**Hand-over after the visit: servo motor for a handling-machine builder**

The customer builds multi-axis handling machines and needs an AC servo motor with an 82 mm flange, a holding brake, a multiturn absolute encoder and two swivel connectors. About 4,000 a year. It is a premium product: accuracy and service life come first, then cost.

**Duty**
- 2.7 N m at standstill, 11.3 N m peak, 6,000 rpm; no fan or water.
- Shaft end: 400 N across its middle, and 100 N pushing it in.
- With supply off, it must hold at least 2 N m.

**Fixed by the machine**
- Flange 82 mm square, pilot 50 j6, four M6 screws on a 95 mm circle, put in from the motor's side.
- Plain shaft end 14 k6 x 30, centre hole M5.
- Room from the shaft axis: 46 mm to the sides and below, 110 mm above; 275 mm behind the mounting face, outlets to the rear and plugs off.
- At most 5.5 kg.

**Fixed by the drive**
- DC link 300 to 700 V; 24 V, 0.5 A for the brake; a trip input for 155 °C in the winding.
- Feedback: 8 V supply, 512 sine periods a turn, absolute position over 4,096 turns.
- M23 x 1 cable plugs with a 20 mm nose, one for power and one for signals.

**Surroundings and handling**
- Gear oil at the shaft, coolant spray outside: IP65 with plugs on.
- Fitters turn each outlet by hand to the rear, the front or either side. Somebody will lean on one: 5 N m at the end of its travel.
- Service wants to change the encoder without disturbing the motor's bearings.

**Our means:** a motor works with machining, grinding, presswork, winding, painting and assembly. Regular suppliers offer castings, forgings, extrusions, mouldings, sheet-metal work, springs, seals, electronics and catalogue parts.

**Design reasoning**

## What the shaft and the windings must bear

The air gap sets the motor's size. With a 42 mm bore and an 80 mm stack, 2.7 N m needs a shear of 2.7/(2 × π × 0.021² × 0.08) = 12 kPa, moderate for a motor without a fan. The peak needs 51 kPa, so saturation and demagnetisation must be tested.

The bearing centres lie 17 and 177 mm behind the flange face. The 400 N acts 15 mm in front of it, so the front bearing carries 400 × 192/160 = 480 N and the rear one 80 N.

## Main choices

| Question | Taken | Alternative | Why it loses |
|---|---|---|---|
| Body | Extruded housing between two cast shields | One cast pot | 1° of draft over 142 mm costs 2.5 mm of radius, to be machined back for a straight stator seat |
| Winding | 18 slots, coils over a full pole | Nine tooth coils | Shorter heads, but a winding factor of 0.87 asks 15% more current; length is not short |
| Bearing that fixes the shaft | Rear | Front | Warming by 80 K moves the ends 160 × 11.5×10⁻⁶ × 80 = 0.15 mm apart, against a brake gap of 0.2 mm |
| Encoder | Spindle in the shaft's end, base held by a flat spring | Separate encoder behind a coupling | The coupling adds length and twists between shaft and disc |
| Outlets | Diagonal, 30 mm across and 42 mm along | Side by side, 30 mm apart | A 36 mm barrel turned inward strikes its neighbour |

## Torque with little cogging

Nine coils of 20 turns, three in series a phase, give about 0.37 N m/A when hot, an estimate to be tested. Standstill then takes 2.7/0.37 = 7.3 A, and the peak about 30 A; we allow 7.5 A and, for saturation, 34 A. At 6,000 rpm the lines see 0.37/√3 × 628 × √2 = 190 V peak, well below the lowest 300 V link.

The six-pole rotor has four packs, each stepped 5° from the last. Together they cover one 20° slot pitch, which evens out the cogging. Each 7.6 g magnet pulls outward with 0.0076 × 0.018 × 628² = 54 N. A glass bandage 0.3 mm thick carries this at about 9 MPa, of several hundred, and leaves 0.5 mm of air.

The stator is shrunk in, 0.04 to 0.16 mm tight. At 80 K the aluminium can take back 0.07 mm, so two set screws in a notch of the stack stop it from turning, sheared by the peak at 11.3/0.036/(2 × 4.5) = 35 MPa.

## A slim body with room for the M6 heads

The housing's section is a cross with flats 56 mm wide. Its relieved corners leave 0.6 mm beside a 10 mm screw head; a 12 mm washer does not fit.

Four M4 tie screws run through the extrusion, outside the O-rings, into steel bushes in the front shield. At 2 N m each clamps with 2/(0.2 × 0.004) = 2,500 N. Friction at the housing's face holds 10,000 × 0.12 × 0.038 = 46 N m against the 11.3 N m peak.

## Keeping shaft, brake and encoder in place

A 6203 in front floats against a wave spring. The rear 6201 is squeezed between its seat and the brake's back, so brake and encoder keep their places. With a catalogue rating of 9.5 kN, the front bearing's life is (9,500/480)³ million turns, some 21,500 h at full speed. Grease life in the warm motor remains to be tested.

The weakest section of the torque path is the 14 mm shaft end: 16 × 11,300/(π × 14³) = 21 MPa. Bending by the 400 N is worst at the front circlip's groove, because of its notch: 32 × 400 × 26/(π × 16.2³) = 25 MPa, 100 with a notch factor of 4, against about 250 in fatigue for C45. The seal runs on a 16 mm track at 5 m/s. The bearing's seat behind it is 17 mm, so the bearing passes over the track without touching it.

The bought permanent-magnet brake is rated at 2.2 N m and draws 0.35 A. A leaf spring carries its torque to the keyed hub without play.

The encoder spindle sits in a 1:10 taper, drawn in by a central M4 screw. An M5 screw in its place lifts it off. The 0.3 mm support yields to run-out, while turning loads its struts only lengthwise. Bought gearing of six 4:1 stages counts 4,096 turns.

## Outlets that turn and stay tight

Each elbow turns on a neck, held by a cross pin in a groove and braked by a tolerance ring. Its dog stops it after 270°, which gives all four directions. A 5 N m push puts 500 N on the dog at 10 mm radius; over 15 mm² that is 33 MPa in shear.

The phase leads are 1 mm². From the rear winding head the motor's leads pass over a guard tube on the brake and through a grommet to a latching plug under the connector base. The power neck's eight leads fill less than a fifth of its 8.8 mm sleeve, which leaves room to twist. An unbroken earth lead ends on the rear shield.

## Materials and processes at 4,000 a year

| Pieces | Material | Process | What it asks of the shape |
|---|---|---|---|
| Front shield, encoder cover, connector base | Aluminium A380 | Die casting, machining | Thin, even walls, draft, 0.5 mm stock |
| Rear shield | Aluminium A356 | Gravity die casting, machining | Accepts thick posts; 1.1 mm stock |
| Housing | Aluminium 6063-T6 | Extrusion, boring | One section throughout; tie-screw holes included |
| Connector shells | Zinc | Die casting, machining | Two slides, 0.3 mm stock |
| Stator and rotor sheets | M400-50A | Progressive dies | 160 of each justify the tools |
| Shaft | Steel C45 | Turning, local hardening, grinding | Diameters that fall towards both ends |
| Encoder base; spindle | 6061-T6; stainless 303 | Turning; the spindle also ground | Bearing seats reached in one set-up |
| Tie screws | 23MnB4 | Heading, thread rolling | Shank at pitch diameter |
| Slot liners and wedges; gasket | PET; FKM | Steel-rule dies | Flat blanks |
| Torque support; encoder cap | Stainless 301; PA6 | Stamping; moulding | Flat plate; short snap beads |

Bearings, seals, brake, magnets, code disc, gearing, inserts and contacts are bought.

## Building and changing the encoder

The wound stator goes into the warm housing, then the front shield and the rotor with its brake. The rear shield follows over the leads, and three screws through it draw the brake against the bearing. Tie screws, seal, encoder, connector head and cover come last.

To change the encoder, remove the cover, unplug the encoder, undo two support screws and the central screw, and jack it off. The taper has no key, so the new one must be aligned electrically.

## Check against the brief

| Target | Verdict |
|---|---|
| 2.7 N m without a fan | To be tested: heating |
| 11.3 N m peak | Shaft and housing joint met; magnetic peak to be tested, and the motor's plug, rated 16 A, and the M23 contacts, rated 30 A, at 34 A; that is over both ratings, so the makers must allow it for the peak's duration or larger ones are needed |
| 6,000 rpm | No-load voltage and bandage met; balance, and the torque left at full speed on a 300 V link, to be tested |
| 400 N across, 100 N in | Met on strength, the push with 100 + 70 N from the spring on a rear bearing rated 3 kN static; grease life to be tested |
| Hold 2 N m | Open: rated 2.2 N m. If that is cold, 80 K at 0.11% of flux per K leave 2.2 × 0.91² = 1.8 N m, a miss; the maker must give the hot torque, or we need a stronger brake; in the hot motor to be tested |
| 300 to 700 V link | To be tested at 700 V: the link puts at most 700 × √(2/3) = 572 V rms between phases, within the rms ratings of the leads, 600 V, and of plug and inserts, 630 V. Their makers must still confirm them for the pulses' peaks, which a long cable raises |
| Brake supply, 155 °C trip, 8 V, 512 periods, 4,096 turns | Met: 0.35 of 0.5 A, 155 °C bead, 8 V board, 512 lines, 4⁶ turns |
| M23 plugs | Thread and mouth met; contact places to be checked with the customer's plugs |
| Pilot 50 j6 | Met by gauging: our lathe's lower limit is −0.007, 0.002 below j6, so every pilot is gauged and those under 50 − 0.005 = 49.995 mm are rejected, which costs some scrap |
| Flange 82 mm, four M6 from behind | Met without washers: 0.6 mm beside each head, 0.3 with the screw off centre; the flats' tolerance and the paint must fit in that |
| Shaft end 14 k6 | Met: 14.001 to 14.012 mm |
| Room | Met: 41.2 mm to the side, 97 above, 247 behind |
| 5.5 kg | Met by estimate: 4.7 kg; to be weighed |
| Outlets in four directions | Met for each outlet with plugs off, but not in every combination; the customer must say which he needs, or the necks must move apart |
| 5 N m on an outlet | 33 MPa calculated; to be tested |
| IP65, gear oil | To be tested, the FKM seal in the customer's oil |
| Encoder change | Met |
| Accuracy | To be measured; the code track, true within 0.003 mm, adds up to 0.003/14.5 rad = 43″ |
| Cost | Not costed |

Weak spots:
- The brake holds less than the motor's standstill torque, so a hanging axis must be sized to the brake. A load between the two would drop when the supply fails. The customer must still state his largest.
- A plug fitted to the power outlet strikes the signal elbow on its way to the inner side. Set that direction first. The signal outlet turns inward only once the power barrel is out of its way.
- The stator's set-screw holes are sealed only by thread lock and the rating plate; if they leak, they need sealant.
- When the motor is 80 K warm, the tie-screw heads press on the rear casting with about 195 MPa. This needs a creep test, and wider heads if they sink in.

I will not release the model that follows until leads, plug and power insert are confirmed for the pulses of a 700 V link, plug and contacts for 34 A, and the brake for 2 N m hot; the pilot's gauging can follow, but must be in place before the first delivery.

design.py (build123d, millimetres) builds the pieces and their assembly, and ends with product, the parts list, where each made piece names the folder of its shop programs. Its other words: bodies: what moves as one, the first standing still; joins: how the copies of a body hold; joints: a tree, each at 0 in the pose drawn; after: joints that move first; holds_by: the pair that keeps a setting, or hand, or load; loose: taken away before the rest moves; stops: copies that meet at the end of a range; couples: gears, screws, belts and cables; cables: drawn only; order: each copy with the way it comes from, and how far; show: about six seconds of the product at work; stands: false if it is held, hung or bolted down; mounted: what a wall, door or bench holds; in_place: wound, tied or threaded where it sits; carries: the load of its use; yearly: how many are made in a year; spec: the ratings, loads, sizes and flows of such a product; drives: what moves each axis; tools: tool points with their payload; unit: two parts of one bought reducer or screw; tolerances: datums, sizes and fits that matter, by piece. Part 1 of 3:

FILE: design.py
"""AC servo motor with an 82 mm flange, holding brake, multiturn encoder and two swivel connectors."""

import functools
import math

from build123d import *


# Pieces on the motor's axis are drawn with z to the rear and y up. A size named *_AT is a distance behind the flange face.
# A turned outline is a list of corners (diameter, z), or (diameter, z, chamfer).

# ---- Outside
FLANGE, FLANGE_T, FLANGE_R = 82, 8, 8
PILOT_D, PILOT_H, RECESS_D = 50, 2.5, 40.5
BOLT_CIRCLE, BOLT_HOLE = 95, 6.6
FLAT_W, FLAT_R, RELIEF_R = 56, 3, 2  # the housing's four flats, their edges, and the root of the relieved corners
DRUM_D, RIB_W, RIB_R = 78, 34, 1.5  # the rear drum and its ribs
PAD_TOP = 44  # connector pad, above the axis
REAR_AT, COVER_AT, LENGTH = 150, 230, 243
AXIS_Z = FLANGE / 2

# ---- Casting and fitting
STOCK, GRAVITY_STOCK = 0.5, 1.1  # on machined faces of pressure and gravity die castings
DRAFT, LONG_DRAFT, CORE_DRAFT = 1.5, 0.6, 3  # short outer walls, long outer walls, short cores
LEAD = 0.5  # lead-in chamfer
SPIGOT_PLAY = 0.04  # off the diameter of a centring spigot
PRESS, SEAT_FIT = 0.1, 0.005  # interference on punched or knurled faces, and of the k5 bearing seats
GLUE = 0.03  # play of a glued seat
CLEAR = {2: 2.2, 2.5: 2.7, 3: 3.4, 4: 4.5}  # clearance holes
CAP_HEADS = {2: (3.8, 1.5), 2.5: (4.5, 2), 3: (5.5, 2.5), 4: (7, 3)}  # ISO 4762: head and key
PITCH = {2: 0.4, 2.5: 0.45, 3: 0.5, 4: 0.7, 5: 0.8}

# ---- Bearings and seals: bore, outside, width, and where the inner ring ends
FRONT_BEARING, FRONT_BEARING_AT = (17, 40, 12, 24.4), 11  # 6203, clearance C3
REAR_BEARING, REAR_BEARING_AT = (12, 32, 10, 18.4), 172  # 6201, clearance C3
NIP = 0.2  # the rear bearing stands this far out of its seat, so that the brake's back squeezes it
ENCODER_BEARING = (8, 16, 5, 10.6)  # 688
SEAL_BORE, SEAL_D, SEAL_W, SEAL_SEAT, SEAL_STOP_D = 16, 28, 7, 7.3, 25  # DIN 3760, 16 x 28 x 7
TRACK_L = 8  # the seal's track is smaller than the bearing's seat, so that the bearing passes clear over it
WAVE_OD, WAVE_ID, WAVE_T, WAVE_H = 39.6, 33.2, 0.5, 1.9  # 3.55 high when free
SHIM_BORE, SHIM_D, SHIM_T = 28, 39.8, 0.5  # DIN 988: a hard seat for the wave spring
FRONT_CIRCLIP, REAR_CIRCLIP = (16.2, 2.3, 3.8), (11.5, 1.8, 3.3)  # DIN 471: groove, back, lugs
CIRCLIP_T, CIRCLIP_SLOT = 1, 1.1
FRONT_RING, REAR_RING, COVER_RING, SWIVEL_RING = (69, 2), (71, 2), (67, 1.5), (12, 1.5)  # O-rings: bore, cord
SQUEEZE, GROOVE_W = 0.2, 1.35  # of an O-ring's cord

# ---- Housing and shields
HOUSING_L = REAR_AT - FLANGE_T
RAW_BORE, FRONT_SEAT, REAR_SEAT, COVER_SEAT = 71.5, 72.5, 74.5, 70
SPIGOT_L, RING_BACK = 8, 4  # spigots in the housing, and the middle of their O-rings
TIE_SPOTS = [(x, y) for x in (-36, 36) for y in (-23, 23)]
TIE_L, TIE_THREAD, TIE_SHANK_D, TIE_SOCKET = 153, 14, 3.55, 2.2  # M4, rolled on a shank of its pitch diameter
TIE_SEAT_D, TIE_SEAT = 7.4, 7.2  # the spot face under each head
BUSH_D, BUSH_L, BUSH_PITCH, BUSH_IN = 6, 8, 0.75, 4.8  # steel bushes, M4 right through, give each tie screw 7 of thread and 3 to spare under its tip
BUSH_TAP, BUSH_CORE, BUSH_DRILL = 6, 5.2, 7.2  # their holes in the flange
BUSH_ROOM_D, BUSH_ROOM = 6.3, 4  # and in the housing, where their free ends clock the flange
FRONT_HUB_D, FRONT_ROOM_D, FRONT_WEB, WEB_RIB = 46.5, 65, 3, 2.5
SEAL_CORING, RIM_CORING_R, RIM_CORING_W, BUSH_LAND = (32, 36.4), 38.15, 2.2, 10  # cored out round the seal and under the housing, to so many degrees from each bush
SHIELD_L, SHIELD_FLANGE = COVER_AT - REAR_AT, 8
BRAKE_ROOM_D, BULKHEAD, BULKHEAD_T = 68, REAR_BEARING_AT - REAR_AT, 4
BRAKE_RING_D, BRAKE_RING_H = 61, 5
REAR_HUB_D, REAR_HUB_END, REAR_STOP_D = 38, 34.5, 25
POST_X, POST_D, POST_TOP, POST_FACED_D = 29.5, 7, 44.7, 66  # posts for the encoder's torque support
BRAKE_CIRCLE, BRAKE_TURN = 47, 30  # three screws draw the brake against the rear bearing
BRAKE_DOWEL, BRAKE_DOWEL_TURN = (3, 8), 90  # it clocks the brake, with its leads on top
POCKET_W, POCKET_WALL, SCREW_LAND = 47, 4.5, 10  # wiring pocket in the pad, and the gasket's land round each screw
POWER_WINDOW, SIGNAL_WINDOW = (-8.5, 10.5, 25, 11), (13, 61, 16, 13)  # x, z, width, length
GROMMET_WALL, GROMMET_LIP, GROMMET_FROM, GROMMET_TO = 1.2, 0.8, 32.3, 38.5  # in the power window, between two radii
EARTH_SPOT, EARTH_TOP, EARTH_BOSS = (12, 14.5), 41, 9
COVER_L, COVER_WALL, COVER_FLANGE, COVER_SPIGOT, COVER_ROOM_D = LENGTH - COVER_AT, 2.5, 4, 6, 64
COVER_SPOTS = [(x, y) for x in (-36.2, 36.2) for y in (-11.8, 11.8)]
COVER_SCREW_L = 10
PRY_W, PRY_L, PRY_H, PRY_R = 8, 3, 1.5, 2  # a notch at each rib of the cover takes a screwdriver's blade
PLATE_L, PLATE_W, PLATE_T, PLATE_AT = 70, 36, 0.2, 100

# ---- Stator: 18 slots, nine coils of 20 turns (2 x 0.8 wire), three in series a phase, in star
STACK_AT, STACK_L, SHEET_T = 43, 80, 0.5
SHEETS = round(STACK_L / SHEET_T)
STATOR_D, STATOR_BORE, SLOTS = 74, 42, 18
SLOT_TOP, SLOT_CENTRE, SLOT_MOUTH, TOOTH_W = 22.3, 29.5, 2.2, 4.2  # pear-shaped slots between parallel teeth
WELD_GROOVES, WELD_GROOVE_R = 6, 1
LOCK_AT, LOCK_L, LOCK_SUNK, LOCK_W = (75, 110), 5, 0.3, 3.1  # two M3 set screws in a notch of the stack: the shrink fit eases when the housing is hot
LOCK_R = FLANGE / 2 - LOCK_SUNK - LOCK_L
LINER_T, LINER_OVER = 0.25, 3
WEDGE_T, WEDGE_TIP, WEDGE_END = 0.25, 21.95, 26.5  # a U that closes the slot's mouth and laps both legs of the liner by 3 from inside
LINER_L = STACK_L + 2 * LINER_OVER
COIL_SPAN, COIL_OVER, BUNDLE_D, TAPE_T = 60, 3.2, 6.1, 0.15  # each end turn is taped against its neighbours
END_TURN = [(27, 0, COIL_OVER), (27, 0, 20.5), (37, 80, 1), (46.5, -10.5, 17.5), (44.5, 62.5, 9), (28.5, COIL_SPAN, 10.5), (28.5, COIL_SPAN, COIL_OVER)]  # poles: radius, angle, height
CROWN_R, CROWN_TURN, CROWN_H = 27.2, 30, 13.7  # the top of an end turn, where its leads leave
LACING_R, LACING_TURN, LACING_H = 28.6, 10, 9.6  # a loop is tied round two end turns where they cross
LACING_LOOP, LACING_W, LACING_T = (13.5, 7.3), 0.8, 0.3
HEAD_SLEEVE_W, HEAD_SLEEVE_T, STATOR_RUN_OUT = 17, 0.35, 2  # foil lines the housing's bore round each winding head
COIL_TURN = 30  # of the first coil
THERMISTOR_D, THERMISTOR_L, THERMISTOR_R = 2, 4, 24

# ---- Rotor: six poles in four stepped packs
POLES, PACKS, PACK_STEP = 6, 4, 5
CORE_BORE, CORE_FLATS, CORE_D = 20, 33, 39.2
PEG_D, PEG_H, PEG_CIRCLE, PEGS = 2.5, 0.3, 26.6, 3  # half-sheared pegs lock each sheet to the next
PACK_TURN = 360 / POLES + PACK_STEP  # turned so far, a pack takes the pegs of the one before in its index holes
MAGNET_W, MAGNET_D, MAGNET_L = 17, 40.4, 19.4  # shorter than a pack by more than its sheets stray
BANDAGE_D = 41
DISC_D, DISC_T, DISC_RECESS_D, DISC_RECESS = 39, 3, 31, 0.4  # balance discs: they bear on the core's rim, clear of the pegs

# ---- Shaft
END_D, END_L = 14, 30  # shaft end 14 k6 x 30, DIN 748; centre hole M5, DIN 332
CENTRE_D, CENTRE_TAP, CENTRE_DRILL = 8.1, 12.5, 17
COLLAR_D, NECK_D, SHAFT_END_AT = 22, 19, 192  # the encoder's taper lies behind the rear bearing
KEY_W, KEY_L, KEY_SUNK, KEYWAY = 5, 12, 3, 2.3  # DIN 6885 A 5 x 5 x 12, under the brake's hub
TAPER_D, TAPER_L, TAPER = 7.8, 8, 0.1  # 1:10 encoder taper
SOCKET_L, SOCKET_TAP, SOCKET_DRILL, SOCKET_SINK = 9.5, 18, 21, 4.4  # the encoder's back-off screw bears in the countersink
CAP_D, CAP_L, CAP_GAP = 15.7, 39.5, 1  # the red transport cap

# ---- Permanent-magnet brake, 2.2 N m
BRAKE_D, BRAKE_L, BRAKE_BORE, BRAKE_GAP = 56, 16, 20, 0.2
BRAKE_AT = REAR_BEARING_AT - BRAKE_L  # its pole faces
BRAKE_COIL, BRAKE_MAGNET = (33, 49, 7), (33, 39, 5)  # inside, outside, length
BRAKE_POCKET, BRAKE_BYPASS = 1 + BRAKE_COIL[2] + BRAKE_MAGNET[2], 0.4  # the inner pole ends short of the body's floor: the coil turns the magnet's flux through this gap
ARMATURE_D, ARMATURE_BORE, ARMATURE_T = 54, 27, 3.5
LEAF_D, LEAF_BORE, LEAF_T, RIVET_CIRCLE, RIVET_D, RIVET_SHANK = 44, 30, 0.3, 37, 5, 3
HUB_AT, HUB_BORE, HUB_D, HUB_L, HUB_FLANGE_T = 142, 17, 26.8, 13, 2.5  # the end of its seat is the rear bearing's shoulder
HUB_PLAY, HUB_TRAVEL = 0.02, 1  # the hub slides on its key until the gap is right, and a set screw holds it there
HUB_SCREW_AT, HUB_SCREW_L, HUB_SCREW_TURN = 3.8, 5, 90
HUB_FACE = BRAKE_AT - ARMATURE_T - LEAF_T - BRAKE_GAP - HUB_AT
GUARD_BORE, GUARD_WALL, GUARD_L, GUARD_LAP = BRAKE_D + 0.2, 1, 15, 6  # a tube that keeps the leads off hub and armature
BAND_AT, BAND_W, BAND_T, BAND_RISE, BAND_TURN, BAND_ARC = 150, 4, 0.2, 1.7, 105, 36  # tape holds the leads down on it

# ---- Encoder; its sizes along the axis count from its feet
SUPPORT_T, SUPPORT_TURN, SUPPORT_CORNER, SUPPORT_R, SUPPORT_BORE = 0.3, 30, 7, 0.8, 18  # a flat plate on four struts, which stand askew to posts and feet
STRUT_W, STRUT_L, STRUT_OUT, STRUT_ROOT, FOOT_Y, TOE = 1.5, 13, 4.5, 7, 21, 3
ENCODER_AT = REAR_AT + POST_TOP + SUPPORT_T
ENCODER_D, FOOT_H, FOOT_D = 50, 1, 6
CAP_SEAT_D, CAP_SEAT, SNAP_DEPTH, SNAP_AT, SNAP_W = 47.5, 12, 0.6, 13.5, 1.5
ENCODER_LIP_D, ENCODER_LIP, SPACER_L = 13.5, 2.5, 2.5
CHAMBER_D, CHAMBER = 36, ENCODER_LIP + 2 * ENCODER_BEARING[2] + SPACER_L
CODE_D, CODE_BORE, CODE_T, CODE_AT, TRACK_R = 34, 9, 1, 16.7, 14.5
CODE_PLAY = 0.3  # the disc is shifted on its pilot until its track runs true within 0.003, and then glued
BOARD_D, BOARD_BORE, BOARD_T, BOARD_AT = 46.5, 10, 1.6, 19.5
BOARD_TOP = BOARD_AT + BOARD_T
BOARD_CIRCLE, BOARD_TURN = 41.6, 30
BOARD_DOWEL, BOARD_DOWEL_TURNS, BOARD_DOWEL_PLAY = (2, 8), (0, 210), 0.05
BOARD_DOWEL_OUT, CASE_BOSS_D, CASE_BOSS_GAP = 2.4, 4.2, 0.2  # they stand out of the board, into two bosses of the case
CASE_DOWEL_HOLE, CASE_SLOT_L = BOARD_DOWEL[0] + 0.02, BOARD_DOWEL[0] + 0.3
LAMP_D, LAMP_L, LAMP_RIM_D, LAMP_AT, LAMP_LEGS, LAMP_POCKET_W, WIRE_HOLE_D = 4.7, 6, 5.4, 8.5, 2.54, 6.5, 3.5
PAD_NOTCH_W, PAD_NOTCH_H = 6, 1.5  # keeps the base off the lamp's solder pads
SPINDLE_END, SPINDLE_BORE, SPINDLE_COLLAR_D, SPINDLE_FLANGE_D = 31, 5.2, 10, 16
JACK_TAP = 7.5  # M5 in the taper's end: an M5 x 50 in place of the central screw bears on the socket's floor and lifts the encoder off
MODULE, WHEEL_TEETH, PINION_TEETH, ARBOR_STEP = 0.2, 52, 13, 30  # an idler, then six stages of 4:1, with a magnet on every second arbor
WHEEL_D, PINION_D = MODULE * WHEEL_TEETH, MODULE * PINION_TEETH
WHEEL_TURNS = (210, 270, 330)  # of the three magnets
GEAR_AT, GEAR_TOP, GEAR_WALL, GEAR_FLAT = 25.2, 31.2, 0.8, 12.2  # the case
GEAR_T, GEAR_GAP, GEAR_LEVELS, ARBOR_D, ARBOR_PLAY = 1, 0.35, 3, 1.2, 0.06
PIVOT_D, SHOULDER_GAP = 0.6, 0.1  # each arbor runs on two pivots, with its shoulders between the case's walls
COUNTER_D, COUNTER_T, COUNTER_AT = 5, 1.5, 23.5  # a two-pole magnet
HOOD_WALL, HOOD_TOP, HOOD_STEP, HOOD_STEP_Y, HOOD_HOLE = 1.25, 34.75, 25.5, 14.5, 9
BEAD_OUT, BEAD_LAND, BEADS, BEAD_ARC = 40, 0.2, 3, 20  # the cap's beads: the angle of both flanks to the axis; they are short, so that the wall only bends
PLUG_Y, PLUG_W, PLUG_T, PLUG_H, PLUG_WAYS, PLUG_PITCH = 18.2, 8.6, 3.3, 7.3, 5, 1.25  # Harwin Gecko G125, two rows
HEADER_W, HEADER_T, HEADER_H, HEADER_FLOOR = 10.4, 4.9, 6.1, 1.3  # its socket
LATCH_W, LATCH_T, BARB = 2.4, 0.4, 0.4

# ---- Connector base and swivel connectors, drawn upright
BASE_AT, BASE_W, BASE_L, BASE_FOOT, BASE_H, BASE_WALL = 190, 56, 77, 2.5, 9.5, 2.5
GASKET_W, GASKET_L, GASKET_WEB = BASE_W - 1, BASE_L - 1, 3.5
GASKET_T, GASKET_SET = 1, 0.8  # free and squeezed
SEAT_D, SEAT_HOLE = 5.2, 5.6  # a boss under each screw lands on the bare pad: it sets the squeeze and earths the base
BASE_Z = AXIS_Z + PAD_TOP + GASKET_SET
BASE_SPOTS = [(-22, -33), (-22, 1), (22, 33), (22, -1)]
NOOK_W, SIDE_NOOK_L = 7.5, 13  # recesses for the base's screws
POWER_SPOT, SIGNAL_SPOT = (15, -21), (-15, 21)
POWER_SWING, SIGNAL_SWING = (-180, 90), (-90, 180)
COLLAR_TOP = 16
SWIVEL_D, SWIVEL_PLAY, SWIVEL_L, SWIVEL_BORE = 16, 0.1, 12.2, 10.5
SWIVEL_STEP, SWIVEL_SEAL_D, SWIVEL_RING_Z = 8.1, 14.8, 10.2  # the O-ring sits on a smaller step and passes clear of the pin's hole
PIN_D, PIN_L, PIN_Z, PIN_SLOT, PIN_ROOT = 2, 16, 6, 2.2, 6.5  # a cross pin in a ring groove keeps each shell on
PIN_Y = PIN_ROOT + PIN_D / 2 + 0.1
STOP_R, STOP_W, STOP_DEPTH, STOP_PLAY, STOP_ARC = 10, 3, 3, 0.3, 20  # a dog under each shell runs in a track of the collar, whose ends are the stops
DRAG_BORE, DRAG_W, DRAG_T, DRAG_WAVES, DRAG_SQUEEZE = 14.5, 4, 0.2, 14, 0.1  # a tolerance ring on each neck: its waves press on the shell and hold 1.5 N m
SHELL_D, SHELL_H, SHELL_ROOF = 25, 36, 2.5
BARREL_D, BARREL_L, BARREL_Z = 24.6, 36, 19.5
HEEL_W, HEEL_L = 19, 22  # the web under the barrel
HEEL_CORE_W, HEEL_CORE_L, HEEL_CORE_H, HEEL_CORE_Y = 14, 7.5, 7.8, 15.8
LUG_W, LUG_OUT, LUG_FROM, LUG_TO, STRIP_OUT = 6.5, 1.5, 3.5, 16, 0.3
NOTCH_Y, NOTCH_H = 5, 9
THREAD_D, THREAD_FROM, THREAD_RELIEF = 23, 24.5, 21.4  # M23 x 1 receptacle
MOUTH_D, MOUTH_FROM = 20.1, 25  # it takes the 20 nose of an M23 plug
INSERT_D, INSERT_FROM, INSERT_FACE, INSERT_FLANGE_T = 18.5, 10, 16, 0.9
INSERT_WEB, CHAMBER_PLAY = (8, 12), 0.8  # each contact lies in a chamber of its own
EARTH_LEAD, KEY_LEAD = 1.5, 2  # earth stands before the other pins, and the coding ribs before earth
POWER_CODE, SIGNAL_CODE, CODE_RIB_H = (1.5, (270, 30, 130)), (3.5, (270,)), 0.9  # coding ribs: width and angles; neither plug passes the other's
INSERT_KEY_W, INSERT_KEY_L, INSERT_KEY_FROM, INSERT_KEY_TO = 4, 2.2, 7.2, 8.45  # between two radii
CATCH_FROM, CATCH_TO, CATCH_T = 2, 10.5, 0.8  # two spring arms of an insert click into a groove of the shell
CLIP_W, CLIP_T, CLIP_FROM, CLIP_TO = 3, 0.3, 0.1, 8.4  # a hairpin spring joins the earth contact to its shell
SLEEVE_D, SLEEVE_BORE, SLEEVE_L, SLEEVE_Z = 10.4, 8.8, 18.5, 10  # it lines the whole of a neck's passage
BIG_PIN_R, BIG_PIN_TURNS = 5.7, (299, 241, 183, 125)  # M23 size 1, 4 + 3 + PE: earth, U, V, W on one side
SMALL_PIN_R, SMALL_PIN_TURNS = 6.6, (335.5, 2, 28.5, 55)  # brake and thermistor on the other, 5.5 of air from the phases
SIGNAL_CIRCLES = [(11.2, 9, 110), (4, 3, 90)]  # M23, 12 ways, eight of them fitted: diameter, count, first angle
BIG_PIN, SMALL_PIN, PIN_TAIL, PIN_NOSE = (2, 2.6), (1, 1.8), 6, 10  # contact and body diameters, lengths

# ---- The plug between motor and connector head, under the base's ceiling
COUPLER_SPOT, COUPLER_W, COUPLER_H, COUPLER_L, COUPLER_WALL = (2.5, -2), 20, 7.6, 16, 0.8  # the socket, from the face that its leads leave
COUPLER_PLUG_L, COUPLER_DEEP = 14, 7
COUPLER_POWER, COUPLER_SIGNAL = [(x, 0) for x in (-7, -3.5, 0)], [(x, z) for z in (-1, 1) for x in (5.8, 7.8)]
COUPLER_EAR, EAR_W, EAR_T, EAR_Z, EAR_TAP, EAR_DRILL = (-11.2, 2), 6.5, 1.5, 1, 5.5, 6.5  # one screw holds it to a boss

UP = (Align.CENTER, Align.CENTER, Align.MIN)
RADIAL = Rot(0, 90, 0)  # turns a piece's z to x


def slope(degrees):
    return math.tan(math.radians(degrees))


def polar(r, degrees):
    return r * math.cos(math.radians(degrees)), r * math.sin(math.radians(degrees))


def circle_of(d, count, turn=0):
    return [polar(d / 2, turn + 360 * k / count) for k in range(count)]


def broken(outline):
    """A turned outline with its chamfers cut: plain corners (diameter, z)."""
    corners = []
    for k, (d, z, *edge) in enumerate(outline):
        for other in (outline[k - 1], outline[(k + 1) % len(outline)]) if edge else ():
            share = edge[0] / math.hypot((other[0] - d) / 2, other[1] - z)
            corners.append((d + (other[0] - d) * share, z + (other[1] - z) * share))
        if not edge:
            corners.append((d, z))
    return corners


def section(*outline):
    """Half of a turned section, to be revolved about z."""
    with BuildSketch(Plane.XZ) as half:
        with BuildLine():
            Polyline(*[(d / 2, z) for d, z in broken(outline)], close=True)
        make_face()
    return half.sketch


def ring_groove(seat, ring, middle):
    """Root diameter and the two flanks of an O-ring's groove in a spigot."""
    cord = ring[1]
    return seat - 2 * cord * (1 - SQUEEZE), middle - cord * GROOVE_W / 2, middle + cord * GROOVE_W / 2


def groove_section(root, z0, z1):
    return section((root, z0), (root + 5, z0), (root + 5, z1), (root, z1))


def tapped_hole(size, tapped, drilled):
    """A tapped hole from z = 0 down: thread, tap drill and its 140 degree point."""
    core = size - PITCH[size]
    with BuildPart() as hole:
        revolve(section((0, 0), (size, 0), (size, -tapped), (core, -tapped), (core, -drilled), (0, -drilled - core / 2 * slope(20))), Axis.Z)
    return hole.part


def ring(bore, outside, width, edge=0):
    with BuildPart() as part:
        revolve(section(*[(d, z, edge) if edge else (d, z) for d, z in ((bore, 0), (outside, 0), (outside, width), (bore, width))]), Axis.Z)
    return part.part


# ---------------------------------------------------------------- Housing, shields and cover


def cross_outline(z=0):
    """The housing's section: four flats, and corners relieved for the mounting screws."""
    with BuildSketch(Plane.XY.offset(z)) as cross:
        RectangleRounded(FLANGE, FLAT_W, FLAT_R)
        RectangleRounded(FLAT_W, FLANGE, FLAT_R)
        fillet([v for v in cross.vertices() if abs(abs(v.X) - abs(v.Y)) < 0.1], RELIEF_R)
    return cross.sketch


def drum_body(start, end, draft, less=0):
    """The rear section: a drum with a rib on each side, smaller all round by less."""
    r, length = DRUM_D / 2 - less, end - start
    with BuildPart() as drum:
        with Locations((0, 0, start)):
            Cone(r, r - length * slope(draft), length, align=UP, rotation=(0, 0, 90))
        with BuildSketch(Plane.XY.offset(start)):
            RectangleRounded(FLANGE - 2 * less, RIB_W - 2 * less, RIB_R)
        extrude(amount=length, taper=draft)
        fillet([e for e in drum.edges() if e.bounding_box().size.Z > length / 2 and RIB_W < abs(e.center().X) + 2 < DRUM_D / 2], RIB_R)
    return drum.part


HOUSING_BORE = [(REAR_SEAT + 4, HOUSING_L), (REAR_SEAT, HOUSING_L, 0.8), (REAR_SEAT, STACK_AT + STACK_L + STATOR_RUN_OUT - FLANGE_T), (STATOR_D, STACK_AT + STACK_L + 1 - FLANGE_T),
                (STATOR_D, STACK_AT - FLANGE_T), (FRONT_SEAT, STACK_AT - FLANGE_T), (FRONT_SEAT, 0, 0.8), (FRONT_SEAT + 4, 0)]


def housing_profile():
    with BuildSketch() as profile:
        add(cross_outline())
        Circle(RAW_BORE / 2, mode=Mode.SUBTRACT)
        with Locations(*TIE_SPOTS):
            Circle(CLEAR[4] / 2, mode=Mode.SUBTRACT)
    return profile.sketch


def bush_room():
    with BuildPart() as room:
        revolve(section((0, 0), (BUSH_ROOM_D, 0), (BUSH_ROOM_D, BUSH_ROOM), (0, BUSH_ROOM + BUSH_ROOM_D / 2 * slope(20))), Axis.Z)
    return room.part


def make_housing():
    with BuildPart() as housing:
        extrude(housing_profile(), amount=HOUSING_L)
        revolve(section(*HOUSING_BORE, (0, 0), (0, HOUSING_L)), Axis.Z, mode=Mode.SUBTRACT)  # stator seat with its shoulder, and both spigot seats
        with Locations(*[Location((-FLANGE / 2, 0, z - FLANGE_T), (0, -90, 0)) for z in LOCK_AT]):  # M3, under the rating plate
            Hole(3 / 2, LOCK_L)
        with Locations(*TIE_SPOTS):
            add(bush_room(), mode=Mode.SUBTRACT)
    return housing.part


SWING_D = 2 * FLANGE * 0.75  # clears the corners of the square pieces
SHIM_AT, FRONT_HUB_END = FRONT_BEARING_AT - WAVE_H - SHIM_T, FRONT_BEARING_AT + FRONT_BEARING[2]
PILOT_FACE = [(SWING_D, 0), (PILOT_D, 0), (PILOT_D, -PILOT_H, LEAD), (RECESS_D, -PILOT_H, 0.2), (RECESS_D, 0), (SEAL_D, 0, 0.3), (SEAL_D, SEAL_SEAT), (SEAL_STOP_D, SEAL_SEAT)]
FRONT_SPIGOT = [(SWING_D, FLANGE_T), (FRONT_SEAT - SPIGOT_PLAY, FLANGE_T), (FRONT_SEAT - SPIGOT_PLAY, FLANGE_T + SPIGOT_L, LEAD), (FRONT_ROOM_D - 4, FLANGE_T + SPIGOT_L)]
FRONT_HUB_BORE = [(FRONT_HUB_D + 4, FRONT_HUB_END), (FRONT_BEARING[1], FRONT_HUB_END, LEAD), (FRONT_BEARING[1], SHIM_AT), (SEAL_STOP_D, SHIM_AT), (SEAL_STOP_D, SEAL_SEAT)]
FRONT_GROOVE = ring_groove(FRONT_SEAT, FRONT_RING, FLANGE_T + RING_BACK)


@functools.cache
def front_shield_casting():
    back, spigot, hub, s = FLANGE_T + STOCK, FLANGE_T + SPIGOT_L + STOCK, FRONT_HUB_END + STOCK, 2 * STOCK
    (inner, outer), bushes = SEAL_CORING, sorted(math.degrees(math.atan2(y, x)) for x, y in TIE_SPOTS)
    with BuildPart() as casting:
        with BuildSketch(Plane.XY.offset(back)):
            RectangleRounded(FLANGE, FLANGE, FLANGE_R)
        extrude(amount=-(back + STOCK), taper=DRAFT)
        chamfer(casting.faces().sort_by(Axis.Z)[0].edges(), STOCK + 0.3)
        revolve(section((0, -PILOT_H - STOCK), (PILOT_D + s, -PILOT_H - STOCK), (PILOT_D + s + 0.3, 0), (0, 0)), Axis.Z)
        revolve(section((0, back), (FRONT_SEAT + s + 0.5, back), (FRONT_SEAT + s, spigot), (0, spigot)), Axis.Z)
        revolve(section((FRONT_HUB_D, spigot), (FRONT_HUB_D + 1.2, FRONT_WEB, 1.2), (FRONT_ROOM_D - 1.2, FRONT_WEB, 1.2), (FRONT_ROOM_D, spigot)), Axis.Z, mode=Mode.SUBTRACT)
        revolve(section((0, spigot), (FRONT_HUB_D, spigot), (FRONT_HUB_D - 0.6, hub), (0, hub)), Axis.Z)
        with BuildSketch(Plane.XY.offset(FRONT_WEB - 1)):  # ribs from hub to spigot
            with PolarLocations((FRONT_HUB_D + FRONT_ROOM_D) / 4, 8):
                Rectangle((FRONT_ROOM_D - FRONT_HUB_D) / 2 + 4, WEB_RIB + 0.5)
        extrude(amount=SPIGOT_L + 2, taper=CORE_DRAFT)
        revolve(section((inner - 0.3, SHIM_AT + STOCK), (inner + 0.3, FRONT_WEB, 0.3), (outer - 0.3, FRONT_WEB, 0.3), (outer + 0.3, SHIM_AT + STOCK)), Axis.Z, mode=Mode.SUBTRACT)
        with BuildSketch(Plane.XY.offset(back)):
            for first, last in zip(bushes, [*bushes[1:], bushes[0] + 360]):
                SlotArc(Edge.make_circle(RIM_CORING_R, start_angle=first + BUSH_LAND, end_angle=last - BUSH_LAND), RIM_CORING_W)
        extrude(amount=FRONT_WEB - back, taper=CORE_DRAFT, mode=Mode.SUBTRACT)
        with BuildSketch(Plane.XY.offset(back)):  # cored for the bushes
            with Locations(*TIE_SPOTS):
                Circle(BUSH_CORE / 2 - 0.3)
            with Locations(*[(y, x) for x, y in TIE_SPOTS]):  # and to lighten the plate
                Circle(2.2)
        extrude(amount=-BUSH_TAP, taper=CORE_DRAFT, mode=Mode.SUBTRACT)
        revolve(section((0, -PILOT_H - STOCK), (RECESS_D - s, -PILOT_H - STOCK), (RECESS_D - s - 0.3, -STOCK), (SEAL_D - s + 0.2, -STOCK), (SEAL_D - s - 0.5, SEAL_SEAT - STOCK), (SEAL_STOP_D - s, SEAL_SEAT - STOCK),
                        (SEAL_STOP_D - s - 0.3, SHIM_AT + STOCK), (FRONT_BEARING[1] - s - 0.7, SHIM_AT + STOCK), (FRONT_BEARING[1] - s + 0.4, hub), (0, hub)), Axis.Z, mode=Mode.SUBTRACT)
        with BuildSketch(Plane.XY.offset(-STOCK)):  # cored for the mounting holes
            with PolarLocations(BOLT_CIRCLE / 2, 4, 45):
                Circle(BOLT_HOLE / 2 - 0.25)
        extrude(amount=back + STOCK, taper=CORE_DRAFT, mode=Mode.SUBTRACT)
    return casting.part


def make_front_shield():
    with BuildPart() as shield:
        add(front_shield_casting())
        revolve(section(*PILOT_FACE, (0, SEAL_SEAT), (0, -10), (SWING_D, -10)), Axis.Z, mode=Mode.SUBTRACT)
        revolve(section(*FRONT_SPIGOT, (FRONT_ROOM_D - 4, 30), (SWING_D, 30)), Axis.Z, mode=Mode.SUBTRACT)
        revolve(section(*FRONT_HUB_BORE, (0, SEAL_SEAT), (0, 30), (FRONT_HUB_D + 4, 30)), Axis.Z, mode=Mode.SUBTRACT)
        revolve(groove_section(*FRONT_GROOVE), Axis.Z, mode=Mode.SUBTRACT)
        with PolarLocations(BOLT_CIRCLE / 2, 4, 45):
            Hole(BOLT_HOLE / 2)
        with Locations(*[(x, y, FLANGE_T) for x, y in TIE_SPOTS]):
            CounterBoreHole(BUSH_CORE / 2, BUSH_D / 2, BUSH_TAP, BUSH_DRILL)  # M6 x 0.75
    return shield.part


REAR_SPIGOT = [(SWING_D, 0), (REAR_SEAT - SPIGOT_PLAY, 0), (REAR_SEAT - SPIGOT_PLAY, -SPIGOT_L, LEAD), (BRAKE_ROOM_D - 4, -SPIGOT_L)]
REAR_HUB_BORE = [(BRAKE_RING_D + 2, BULKHEAD - BRAKE_RING_H), (BRAKE_D + 0.1, BULKHEAD - BRAKE_RING_H, LEAD), (BRAKE_D + 0.1, BULKHEAD + NIP), (REAR_BEARING[1], BULKHEAD + NIP, LEAD),
                 (REAR_BEARING[1], BULKHEAD + REAR_BEARING[2]), (REAR_STOP_D, BULKHEAD + REAR_BEARING[2]), (REAR_STOP_D, REAR_HUB_END + 1)]
COVER_BORE = [(SWING_D, SHIELD_L), (COVER_SEAT, SHIELD_L, LEAD), (COVER_SEAT, SHIELD_L - COVER_SPIGOT - 1), (COVER_SEAT - 4, SHIELD_L - COVER_SPIGOT - 3)]
REAR_GROOVE = ring_groove(REAR_SEAT, REAR_RING, -RING_BACK)
BRAKE_SPOTS, BRAKE_DOWEL_SPOT = circle_of(BRAKE_CIRCLE, 3, BRAKE_TURN), polar(BRAKE_CIRCLE / 2, BRAKE_DOWEL_TURN)
PAD_SPOTS = [(-x, BASE_AT + y - REAR_AT) for x, y in BASE_SPOTS]  # x, z on the shield
PAD_TAP, PAD_DRILL, COVER_TAP, COVER_DRILL, POST_TAP, POST_DRILL, EARTH_DRILL = 7, 8.5, 8, 9.5, 7, 8.5, 13


def on_pad(height):
    """A plane that looks up from the shield; a spot (x, z) of the shield is (x, -z) on it."""
    return Plane((0, height, 0), x_dir=(1, 0, 0), z_dir=(0, 1, 0))


def window(size, depth, less=0):
    """A window under the pad, smaller all round by less."""
    x, z, wide, long = size
    with BuildPart() as opening:
        with BuildSketch(on_pad(PAD_TOP + GRAVITY_STOCK)):
            with Locations((x, -z)):
                RectangleRounded(wide - 2 * less, long - 2 * less, 4 - less)
        extrude(amount=-depth, taper=DRAFT)
    return opening.part


@functools.cache
def wiring_pocket():
    """The room in the connector pad, over the drum, with a window to the brake's room and one to the encoder's."""
    with BuildPart() as pocket:
        with BuildSketch(on_pad(PAD_TOP + GRAVITY_STOCK)) as mouth:
            with Locations((0, -SHIELD_L / 2)):
                Rectangle(POCKET_W, SHIELD_L - 2 * POCKET_WALL)
            for x, z in PAD_SPOTS:  # bosses for the base's screws
                with Locations((x + math.copysign(2, x), -z)):
                    Rectangle(SCREW_LAND + 4, SCREW_LAND, mode=Mode.SUBTRACT)
            fillet(mouth.vertices(), 2)
        extrude(amount=-18.5, taper=DRAFT)
        Cylinder(DRUM_D / 2 - 1, SHIELD_L, align=UP, mode=Mode.SUBTRACT)
        with BuildSketch(on_pad(EARTH_TOP)):
            with Locations((EARTH_SPOT[0], -EARTH_SPOT[1])):
                Circle(EARTH_BOSS / 2)
        extrude(amount=-10, taper=-CORE_DRAFT, mode=Mode.SUBTRACT)
        add([window(size, 19.5) for size in (POWER_WINDOW, SIGNAL_WINDOW)])
    return pocket.part


@functools.cache
def lightening_pockets():
    """They core out the two corners between the drum and the flat underneath."""
    with BuildPart() as pockets:
        with BuildSketch(on_pad(-FLANGE / 2)):
            with Locations((0, -SHIELD_L / 2)):
                with GridLocations(FLAT_W - 19, SHIELD_L / 2 - 2, 2, 2):
                    RectangleRounded(11, SHIELD_L / 2 - 5, 2)
        extrude(amount=14, taper=CORE_DRAFT)
        Cylinder(DRUM_D / 2 - 1, SHIELD_L, align=UP, mode=Mode.SUBTRACT)
    return pockets.part


def rear_shield_rooms():
    """The brake's room with its centring ring, the bearing's hub, and the encoder's room, as cast."""
    stock, s = GRAVITY_STOCK, 2 * GRAVITY_STOCK
    front, ring_top, floor, seat, end = -SPIGOT_L - stock, BULKHEAD - BRAKE_RING_H - stock, BULKHEAD + BULKHEAD_T, BULKHEAD + REAR_BEARING[2] - stock, SHIELD_L + stock
    with BuildPart() as rooms:
        revolve(section((0, front), (BRAKE_ROOM_D, front), (BRAKE_ROOM_D - 1.7, BULKHEAD - 2, 0.8), (BRAKE_RING_D + 0.4, BULKHEAD - 2, 0.8), (BRAKE_RING_D, ring_top), (BRAKE_D - s, ring_top),
                        (BRAKE_D - s - 0.5, BULKHEAD - stock), (REAR_BEARING[1] - s, BULKHEAD - stock), (REAR_BEARING[1] - s - 0.8, seat), (REAR_STOP_D - s, seat), (REAR_STOP_D - s - 0.4, REAR_HUB_END),
                        (REAR_HUB_D, REAR_HUB_END), (REAR_HUB_D + 1, floor), (COVER_SEAT - s - 2, floor, 1.2), (COVER_SEAT - s, end), (0, end)), Axis.Z)
    return rooms.part


@functools.cache
def rear_shield_casting():
    stock, s = GRAVITY_STOCK, 2 * GRAVITY_STOCK
    front, floor, end = -SPIGOT_L - stock, BULKHEAD + BULKHEAD_T, SHIELD_L + stock
    with BuildPart() as casting:
        with BuildSketch(Plane.XY.offset(-stock)):  # the lugs for the tie screws carry on the housing's sides
            RectangleRounded(FLANGE, FLAT_W, FLAT_R)
        extrude(amount=SHIELD_FLANGE + stock, taper=LONG_DRAFT)
        add(drum_body(-stock, end, LONG_DRAFT))
        with BuildSketch(Plane.XY.offset(-stock)) as flats:  # the connector pad and the flat underneath
            half, lean = FLAT_W / 2, slope(LONG_DRAFT)
            for top in (PAD_TOP + stock, -FLANGE / 2):
                root, tip = math.copysign(RIB_W / 2 + 1, top), half - (abs(top) - half) * lean
                Polygon(*[(half + 10 * lean, root), (tip, top), (-tip, top), (-half - 10 * lean, root)][::1 if top > 0 else -1], align=None)
            fillet(flats.vertices().group_by(Axis.Y)[0], FLAT_R)
        extrude(amount=end + stock)
        add(lightening_pockets(), mode=Mode.SUBTRACT)
        revolve(section((0, front), (REAR_SEAT + s, front), (REAR_SEAT + s + 0.6, -stock), (0, -stock)), Axis.Z)
        add(rear_shield_rooms(), mode=Mode.SUBTRACT)
        with BuildSketch(Plane.XY.offset(floor - 1)):  # ribs from hub to wall
            with PolarLocations((REAR_HUB_D + COVER_SEAT) / 4 - 0.5, 6):
                Rectangle((COVER_SEAT - REAR_HUB_D) / 2 + 2, WEB_RIB + 0.5)
        extrude(amount=7, taper=CORE_DRAFT)
        with BuildSketch(Plane.XY.offset(floor - 1)):
            with PolarLocations(POST_X + 2.5, 2):
                SlotCenterToCenter(5, POST_D + 1.4)
        extrude(amount=POST_TOP + stock - floor + 1, taper=CORE_DRAFT)
        add(wiring_pocket(), mode=Mode.SUBTRACT)
    return casting.part


def make_rear_shield():
    with BuildPart() as shield:
        add(rear_shield_casting())
        revolve(section(*REAR_SPIGOT, (BRAKE_ROOM_D - 4, -12), (SWING_D, -12)), Axis.Z, mode=Mode.SUBTRACT)
        revolve(groove_section(*REAR_GROOVE), Axis.Z, mode=Mode.SUBTRACT)
        revolve(section(*REAR_HUB_BORE, (0, REAR_HUB_END + 1), (0, 0), (BRAKE_RING_D + 2, 0)), Axis.Z, mode=Mode.SUBTRACT)
        revolve(section(*COVER_BORE, (COVER_SEAT - 4, SHIELD_L + 5), (SWING_D, SHIELD_L + 5)), Axis.Z, mode=Mode.SUBTRACT)
        with Locations((0, 0, POST_TOP)):  # both posts are faced
            Cylinder(POST_FACED_D / 2, 2 * GRAVITY_STOCK, align=UP, mode=Mode.SUBTRACT)
        split(bisect_by=on_pad(PAD_TOP), keep=Keep.BOTTOM)
        with Locations(*[(x, y, -1) for x, y in TIE_SPOTS]):
            Cylinder(CLEAR[4] / 2, SHIELD_FLANGE + 2, align=UP, mode=Mode.SUBTRACT)
        with Locations(*[(x, y, TIE_SEAT) for x, y in TIE_SPOTS]):
            Cylinder(TIE_SEAT_D / 2, SHIELD_FLANGE, align=UP, mode=Mode.SUBTRACT)
        with Locations(*[(x, y, BULKHEAD) for x, y in BRAKE_SPOTS]):
            Cylinder(CLEAR[3] / 2, BULKHEAD_T + 1, align=UP, mode=Mode.SUBTRACT)
        with Locations((*BRAKE_DOWEL_SPOT, BULKHEAD)):
            Cylinder(BRAKE_DOWEL[0] / 2, BULKHEAD_T + 1, align=UP, mode=Mode.SUBTRACT)
        with Locations(*[(x, y, SHIELD_L) for x, y in COVER_SPOTS]):
            add(tapped_hole(3, COVER_TAP, COVER_DRILL), mode=Mode.SUBTRACT)
        with Locations((-POST_X, 0, POST_TOP), (POST_X, 0, POST_TOP)):
            add(tapped_hole(3, POST_TAP, POST_DRILL), mode=Mode.SUBTRACT)
        with Locations(*[on_pad(PAD_TOP).location * Pos(x, -z) for x, z in PAD_SPOTS]):
            add(tapped_hole(3, PAD_TAP, PAD_DRILL), mode=Mode.SUBTRACT)
        with Locations(on_pad(EARTH_TOP).location * Pos(EARTH_SPOT[0], -EARTH_SPOT[1])):
            add(tapped_hole(4, EARTH_DRILL - 1.2, EARTH_DRILL), mode=Mode.SUBTRACT)
    return shield.part


GROMMET_NECK = GROMMET_FROM + 0.9


def make_grommet():
    """It lines the power window; its lip springs under the shield's wall."""
    with BuildPart() as lip:
        add(window(POWER_WINDOW, 24, -GROMMET_LIP))
        Cylinder(GROMMET_NECK, SHIELD_L, align=UP, mode=Mode.INTERSECT)
    with BuildPart() as grommet:
        add(window(POWER_WINDOW, 24))
        Cylinder(GROMMET_TO, SHIELD_L, align=UP, mode=Mode.INTERSECT)
        add(lip.part)
        Cylinder(GROMMET_FROM, SHIELD_L, align=UP, mode=Mode.SUBTRACT)
        add(window(POWER_WINDOW, 25, GROMMET_WALL), mode=Mode.SUBTRACT)
    return grommet.part


COVER_SPIGOT_FACE = [(SWING_D, 0), (COVER_SEAT - SPIGOT_PLAY, 0), (COVER_SEAT - SPIGOT_PLAY, -COVER_SPIGOT, LEAD), (COVER_ROOM_D - 4, -COVER_SPIGOT)]
COVER_GROOVE = ring_groove(COVER_SEAT, COVER_RING, -COVER_SPIGOT / 2)
COVER_EDGE = FLANGE / 2 - SHIELD_L * slope(LONG_DRAFT)


@functools.cache
def cover_casting():
    front, s = -COVER_SPIGOT - STOCK, 2 * STOCK
    with BuildPart() as casting:
        add(drum_body(-STOCK, COVER_FLANGE, DRAFT, less=SHIELD_L * slope(LONG_DRAFT)))
        chamfer(casting.faces().sort_by(Axis.Z)[-1].edges(), 0.4)
        revolve(section((0, 0), (COVER_ROOM_D + 2 * COVER_WALL + 0.3, 0), (COVER_ROOM_D + 2 * COVER_WALL - 0.5, COVER_L), (0, COVER_L)), Axis.Z)
        fillet(casting.faces().sort_by(Axis.Z)[-1].edges(), 3)
        fillet([e for e in casting.edges().filter_by(GeomType.CIRCLE) if abs(e.center().Z - COVER_FLANGE) < 0.01 and e.is_closed], 0.6)
        revolve(section((0, front), (COVER_SEAT + s, front), (COVER_SEAT + s + 0.4, -STOCK), (0, -STOCK)), Axis.Z)
        revolve(section((0, front), (COVER_ROOM_D + 0.6, front), (COVER_ROOM_D - 0.8, COVER_L - COVER_WALL, 1.5), (0, COVER_L - COVER_WALL)), Axis.Z, mode=Mode.SUBTRACT)
    return casting.part


def make_encoder_cover():
    with BuildPart() as cover:
        add(cover_casting())
        revolve(section(*COVER_SPIGOT_FACE, (COVER_ROOM_D - 4, -10), (SWING_D, -10)), Axis.Z, mode=Mode.SUBTRACT)
        revolve(groove_section(*COVER_GROOVE), Axis.Z, mode=Mode.SUBTRACT)
        with Locations(*COVER_SPOTS):
            Hole(CLEAR[3] / 2)
        with BuildSketch():  # pry notches
            with PolarLocations(COVER_EDGE, 2):
                RectangleRounded(2 * PRY_L, PRY_W, PRY_R)
        extrude(amount=PRY_H, mode=Mode.SUBTRACT)
    return cover.part


def make_rating_plate():
    with BuildPart() as plate:
        with BuildSketch():
            RectangleRounded(PLATE_L, PLATE_W, 2)
        extrude(amount=PLATE_T)
    return plate.part


# ---------------------------------------------------------------- Stator


SLOT_LEAN = 180 / SLOTS
SLOT_R = polar(SLOT_CENTRE, SLOT_LEAN)[1] - TOOTH_W / 2
WEDGE_R = (polar(WEDGE_TIP, SLOT_LEAN)[1] - TOOTH_W / 2 - LINER_T) / (1 - math.sin(math.radians(SLOT_LEAN)))


def slot_outline(top, inset=0):
    r = SLOT_R - inset
    back, across = polar(r, 90 + SLOT_LEAN)
    flank, mouth = SLOT_CENTRE + back, across - (SLOT_CENTRE + back - top) * slope(SLOT_LEAN)
    with BuildSketch() as slot:
        with BuildLine():
            Polyline((flank, across), (top, mouth), (top, -mouth), (flank, -across))
            ThreePointArc((flank, -across), (SLOT_CENTRE + r, 0), (flank, across))
        make_face()
    return slot.sketch


def make_stator_lamination():
    with BuildPart() as sheet:
        with BuildSketch():
            Circle((STATOR_D + PRESS) / 2)
            Circle(STATOR_BORE / 2, mode=Mode.SUBTRACT)
            with PolarLocations(0, SLOTS):
                add(slot_outline(SLOT_TOP), mode=Mode.SUBTRACT)
            with PolarLocations(STATOR_BORE / 2, SLOTS):
                Rectangle(4, SLOT_MOUTH, mode=Mode.SUBTRACT)
            with PolarLocations(STATOR_D / 2, WELD_GROOVES, 180 / SLOTS):
                Circle(WELD_GROOVE_R, mode=Mode.SUBTRACT)
            with PolarLocations(LOCK_R, 1, 180 - COIL_TURN):  # behind a tooth, where the yoke has iron to spare
                Rectangle(LOCK_L, LOCK_W, align=(Align.MIN, Align.CENTER), mode=Mode.SUBTRACT)
        extrude(amount=SHEET_T)
    return sheet.part


def make_slot_liner():
    with BuildPart() as liner:
        with BuildSketch():
            add(slot_outline(SLOT_TOP))
            add(slot_outline(SLOT_TOP, LINER_T), mode=Mode.SUBTRACT)
        extrude(amount=LINER_L)
    return liner.part


def wedge_outline(inset):
    """The slot inside its liner and behind the wedge's round back, less inset all round."""
    near, far = WEDGE_R - inset, SLOT_R - LINER_T - inset
    (back0, y0), (back1, y1) = polar(near, 90 + SLOT_LEAN), polar(far, 90 + SLOT_LEAN)
    x0, x1 = WEDGE_TIP + WEDGE_R + back0, SLOT_CENTRE + back1
    with BuildSketch() as room:
        with BuildLine():
            ThreePointArc((x0, y0), (WEDGE_TIP + inset, 0), (x0, -y0))
            Line((x0, -y0), (x1, -y1))
            ThreePointArc((x1, -y1), (SLOT_CENTRE + far, 0), (x1, y1))
            Line((x1, y1), (x0, y0))
        make_face()
    return room.sketch


def make_slot_wedge():
    with BuildPart() as wedge:
        with BuildSketch():
            add(wedge_outline(0))
            add(wedge_outline(WEDGE_T), mode=Mode.SUBTRACT)
            Rectangle(2 * WEDGE_END, STATOR_D, mode=Mode.INTERSECT)
        extrude(amount=LINER_L)
    return wedge.part


OTHER_END = Rot(0, 0, COIL_SPAN) * Rot(180, 0, 0)  # turns a coil's rear end turn into its front one


def end_turn(outside, bore=0):
    with BuildPart() as turn:
        with BuildLine() as path:
            Bezier(*[(*polar(r, angle), STACK_L / 2 + high) for r, angle, high in END_TURN])
        with BuildSketch(Plane(path.line @ 0, z_dir=(0, 0, 1))):
            Circle(outside / 2)
            if bore:
                Circle(bore / 2, mode=Mode.SUBTRACT)
        sweep()
    return turn.part


def make_coil():
    """Two sides in slots three apart, and two end turns that pass inside one neighbour and round the other."""
    with BuildSketch() as side:
        add(slot_outline(SLOT_TOP, LINER_T + 0.02))
        Rectangle(2 * (WEDGE_END + 0.1), STATOR_D, mode=Mode.SUBTRACT)
        add(wedge_outline(WEDGE_T + 0.02))
    with BuildPart() as coil:
        with BuildSketch():
            with Locations(Rot(0, 0, 0), Rot(0, 0, COIL_SPAN)):
                add(side.sketch)
        extrude(amount=STACK_L / 2 + COIL_OVER, both=True)
        with Locations(Rot(0, 0, 0), OTHER_END):
            add(end_turn(BUNDLE_D))  # the wires as one round bundle
    return coil.part


def make_phase_tape():
    return end_turn(BUNDLE_D + 2 * TAPE_T, BUNDLE_D)


def make_lacing():
    with BuildPart() as loop:
        with BuildSketch(Plane.XZ):
            with Locations((LACING_R, LACING_H)):
                for out, mode in ((LACING_T, Mode.ADD), (0, Mode.SUBTRACT)):
                    RectangleRounded(*(size + 2 * out for size in LACING_LOOP), BUNDLE_D / 2 + TAPE_T + out, mode=mode)
        extrude(amount=LACING_W / 2, both=True)
    return loop.part


def make_head_sleeve(seat):
    return ring(seat - 2 * HEAD_SLEEVE_T, seat, HEAD_SLEEVE_W)  # without its lap


def make_thermistor():
    with BuildPart() as bead:
        Cylinder(THERMISTOR_D / 2, THERMISTOR_L, align=UP)
        fillet(bead.edges().sort_by(Axis.Z)[-1], 0.4)
    return bead.part


# ---------------------------------------------------------------- Rotor

CORE_END = STACK_AT + STACK_L + DISC_T
REAR_CLIP_AT = REAR_BEARING_AT + REAR_BEARING[2]

FRONT_JOURNAL, REAR_JOURNAL, HUB_SEAT_D = FRONT_BEARING[0] + SEAT_FIT, REAR_BEARING[0] + SEAT_FIT, HUB_BORE - HUB_PLAY
END_SEAT_D = END_D + SEAT_FIT
KNURL_D = CORE_BORE + PRESS  # over the ground crests of a straight knurl, which keys laminations and balance discs
KEY_AT, KEY_FLOOR = HUB_AT + HUB_L / 2, HUB_BORE / 2 - KEY_SUNK
SHAFT_FRONT = [(0, -END_L), (END_SEAT_D, -END_L, 0.8), (END_SEAT_D, 0), (SEAL_BORE, 0, 0.3), (SEAL_BORE, TRACK_L), (FRONT_JOURNAL, TRACK_L, 0.3), (FRONT_JOURNAL, FRONT_HUB_END),
               (COLLAR_D, FRONT_HUB_END, 0.3), (COLLAR_D, STACK_AT - DISC_T)]
SHAFT_REAR = [(0, SHAFT_END_AT), (REAR_JOURNAL, SHAFT_END_AT, LEAD), (REAR_JOURNAL, REAR_BEARING_AT), (HUB_SEAT_D, REAR_BEARING_AT, 0.3), (HUB_SEAT_D, HUB_AT - HUB_TRAVEL),
              (NECK_D, HUB_AT - HUB_TRAVEL, 0.3), (NECK_D, CORE_END + 3), (KNURL_D, CORE_END + 0.5), (KNURL_D, STACK_AT - DISC_T), (COLLAR_D, STACK_AT - DISC_T)]
SHAFT_SOCKET = [(TAPER_D + 0.6, SHAFT_END_AT), (TAPER_D - 0.3 * TAPER, SHAFT_END_AT - 0.3), (TAPER_D - SOCKET_L * TAPER, SHAFT_END_AT - SOCKET_L)]
SHAFT_GROOVES = [(FRONT_CIRCLIP[0], FRONT_BEARING_AT - CIRCLIP_SLOT, FRONT_BEARING_AT), (REAR_CIRCLIP[0], REAR_CLIP_AT, REAR_CLIP_AT + CIRCLIP_SLOT)]
PEG_SPOTS, INDEX_SPOTS = circle_of(PEG_CIRCLE, PEGS), circle_of(PEG_CIRCLE, PEGS, -PACK_TURN)


def make_shaft():
    with BuildPart() as shaft:
        revolve(section(*SHAFT_FRONT, *SHAFT_REAR[-2::-1]), Axis.Z)
        for groove in SHAFT_GROOVES:
            revolve(groove_section(*groove), Axis.Z, mode=Mode.SUBTRACT)
        with Locations(Location((0, 0, -END_L), (180, 0, 0))):
            add(tapped_hole(5, CENTRE_TAP, CENTRE_DRILL), mode=Mode.SUBTRACT)
        revolve(section((0, -END_L), (CENTRE_D, -END_L), (0, -END_L + CENTRE_D / 2 / slope(30))), Axis.Z, mode=Mode.SUBTRACT)
        revolve(section(*SHAFT_SOCKET, (0, SHAFT_END_AT - SOCKET_L), (0, SHAFT_END_AT)), Axis.Z, mode=Mode.SUBTRACT)
        with Locations((0, 0, SHAFT_END_AT)):
            add(tapped_hole(4, SOCKET_TAP, SOCKET_DRILL), mode=Mode.SUBTRACT)
        with Locations((0, 0, SHAFT_END_AT - SOCKET_L)):
            Cone(0, SOCKET_SINK / 2, SOCKET_SINK / 2, align=(Align.CENTER, Align.CENTER, Align.MAX), mode=Mode.SUBTRACT)
        with BuildSketch(Plane.YZ.offset(KEY_FLOOR)):
            with Locations((0, KEY_AT)):
                SlotOverall(KEY_L, KEY_W, rotation=90)
        extrude(amount=KEY_W, mode=Mode.SUBTRACT)
    return shaft.part


def make_key():
    with BuildPart() as key:
        with BuildSketch():
            SlotOverall(KEY_L, KEY_W)
        extrude(amount=KEY_W)
        chamfer(key.faces().filter_by(Axis.Z).edges(), 0.3)
    return key.part


def make_rotor_lamination():
    with BuildPart() as sheet:
        with BuildSketch():
            Circle(CORE_D / 2)
            with PolarLocations(CORE_FLATS / 2, POLES):  # magnet seats
                Rectangle(5, MAGNET_W + 0.2, align=(Align.MIN, Align.CENTER), mode=Mode.SUBTRACT)
            Circle(CORE_BORE / 2, mode=Mode.SUBTRACT)
            with Locations(*INDEX_SPOTS):
                Circle(PEG_D / 2, mode=Mode.SUBTRACT)
        extrude(amount=SHEET_T)
        with Locations(*PEG_SPOTS):
            Cylinder(PEG_D / 2, SHEET_T + PEG_H, align=UP)
            Cylinder(PEG_D / 2, PEG_H, align=UP, mode=Mode.SUBTRACT)
    return sheet.part


def make_magnet():
    with BuildPart() as magnet:
        with BuildSketch():
            with Locations((CORE_FLATS / 2, 0)):
                Rectangle(5, MAGNET_W, align=(Align.MIN, Align.CENTER))
            Circle(MAGNET_D / 2, mode=Mode.INTERSECT)
        extrude(amount=MAGNET_L)
    return magnet.part


def make_bandage():
    return ring(MAGNET_D, BANDAGE_D, STACK_L)


def make_balance_disc():
    with BuildPart() as disc:
        revolve(section((CORE_BORE, 0, 0.3), (DISC_D, 0, 0.3), (DISC_D, DISC_T, 0.3), (DISC_RECESS_D, DISC_T), (DISC_RECESS_D - 2 * DISC_RECESS, DISC_T - DISC_RECESS), (CORE_BORE, DISC_T - DISC_RECESS, 0.3)), Axis.Z)
    return disc.part


def make_shaft_cap():
    with BuildPart() as cap:
        for d, mode in ((CAP_D, Mode.ADD), (END_D - 0.1, Mode.SUBTRACT)):
            Cylinder(d / 2, CAP_L - CAP_D / 2, align=UP, mode=mode)
            with Locations((0, 0, CAP_L - CAP_D / 2)):
                Sphere(d / 2, mode=mode)
    return cap.part


# ---------------------------------------------------------------- Bearings, seals and fasteners


def ball_track(bearing):
    """Radii of the pitch circle and of a ball."""
    bore, outside, _, _ = bearing
    return (bore + outside) / 4, 0.145 * (outside - bore)


def make_inner_ring(bearing):
    bore, _, width, land = bearing
    pitch, ball = ball_track(bearing)
    with BuildPart() as inner:
        add(ring(bore, land, width, 0.3 if bore > 10 else 0.2))
        with Locations((0, 0, width / 2)):
            Torus(pitch, ball + 0.02, mode=Mode.SUBTRACT)
    return inner.part


def make_outer_ring(bearing):
    """With its balls and shields."""
    bore, outside, width, land = bearing
    shield, race = 0.4, outside - (land - bore) * 0.8
    with BuildPart() as outer:
        revolve(section((land + 0.4, shield), (race, shield), (race, 0), (outside, 0, 0.3), (outside, width, 0.3), (race, width), (race, width - shield), (land + 0.4, width - shield)), Axis.Z)
        with Locations((0, 0, width / 2)):
            Torus(*ball_track(bearing))  # the balls as one ring
    return outer.part


def make_shaft_seal():
    """The open side, with the garter spring, faces the machine's oil."""
    d, w = SEAL_BORE, SEAL_W
    with BuildPart() as seal:
        revolve(section((SEAL_D - 3, 0, 0.2), (SEAL_D, 0, 0.2), (SEAL_D, w, LEAD), (d + 2.4, w), (d + 2, w - 2), (d, 2), (d + 1.6, 0.4), (d + 4.2, 0.4, 0.3), (d + 4.2, 1.2), (d + 3.4, 1.5),
                        (d + 3.4, 3), (d + 4, w - 2), (SEAL_D - 3, w - 2)), Axis.Z)
        with Locations((0, 0, 2.2)):
            Torus(d / 2 + 2.1, 0.55)
    return seal.part


def make_wave_spring():
    rise = (WAVE_H - WAVE_T) / 2
    edges = [Edge.make_spline([(*polar(d / 2, a), rise + rise * math.cos(math.radians(3 * a))) for a in range(0, 360, 10)], periodic=True) for d in (WAVE_ID, WAVE_OD)]
    with BuildPart() as spring:
        extrude(Face.make_surface_from_curves(*edges), amount=WAVE_T, dir=(0, 0, 1))
    return spring.part


def make_shim():
    return ring(SHIM_BORE, SHIM_D, SHIM_T)
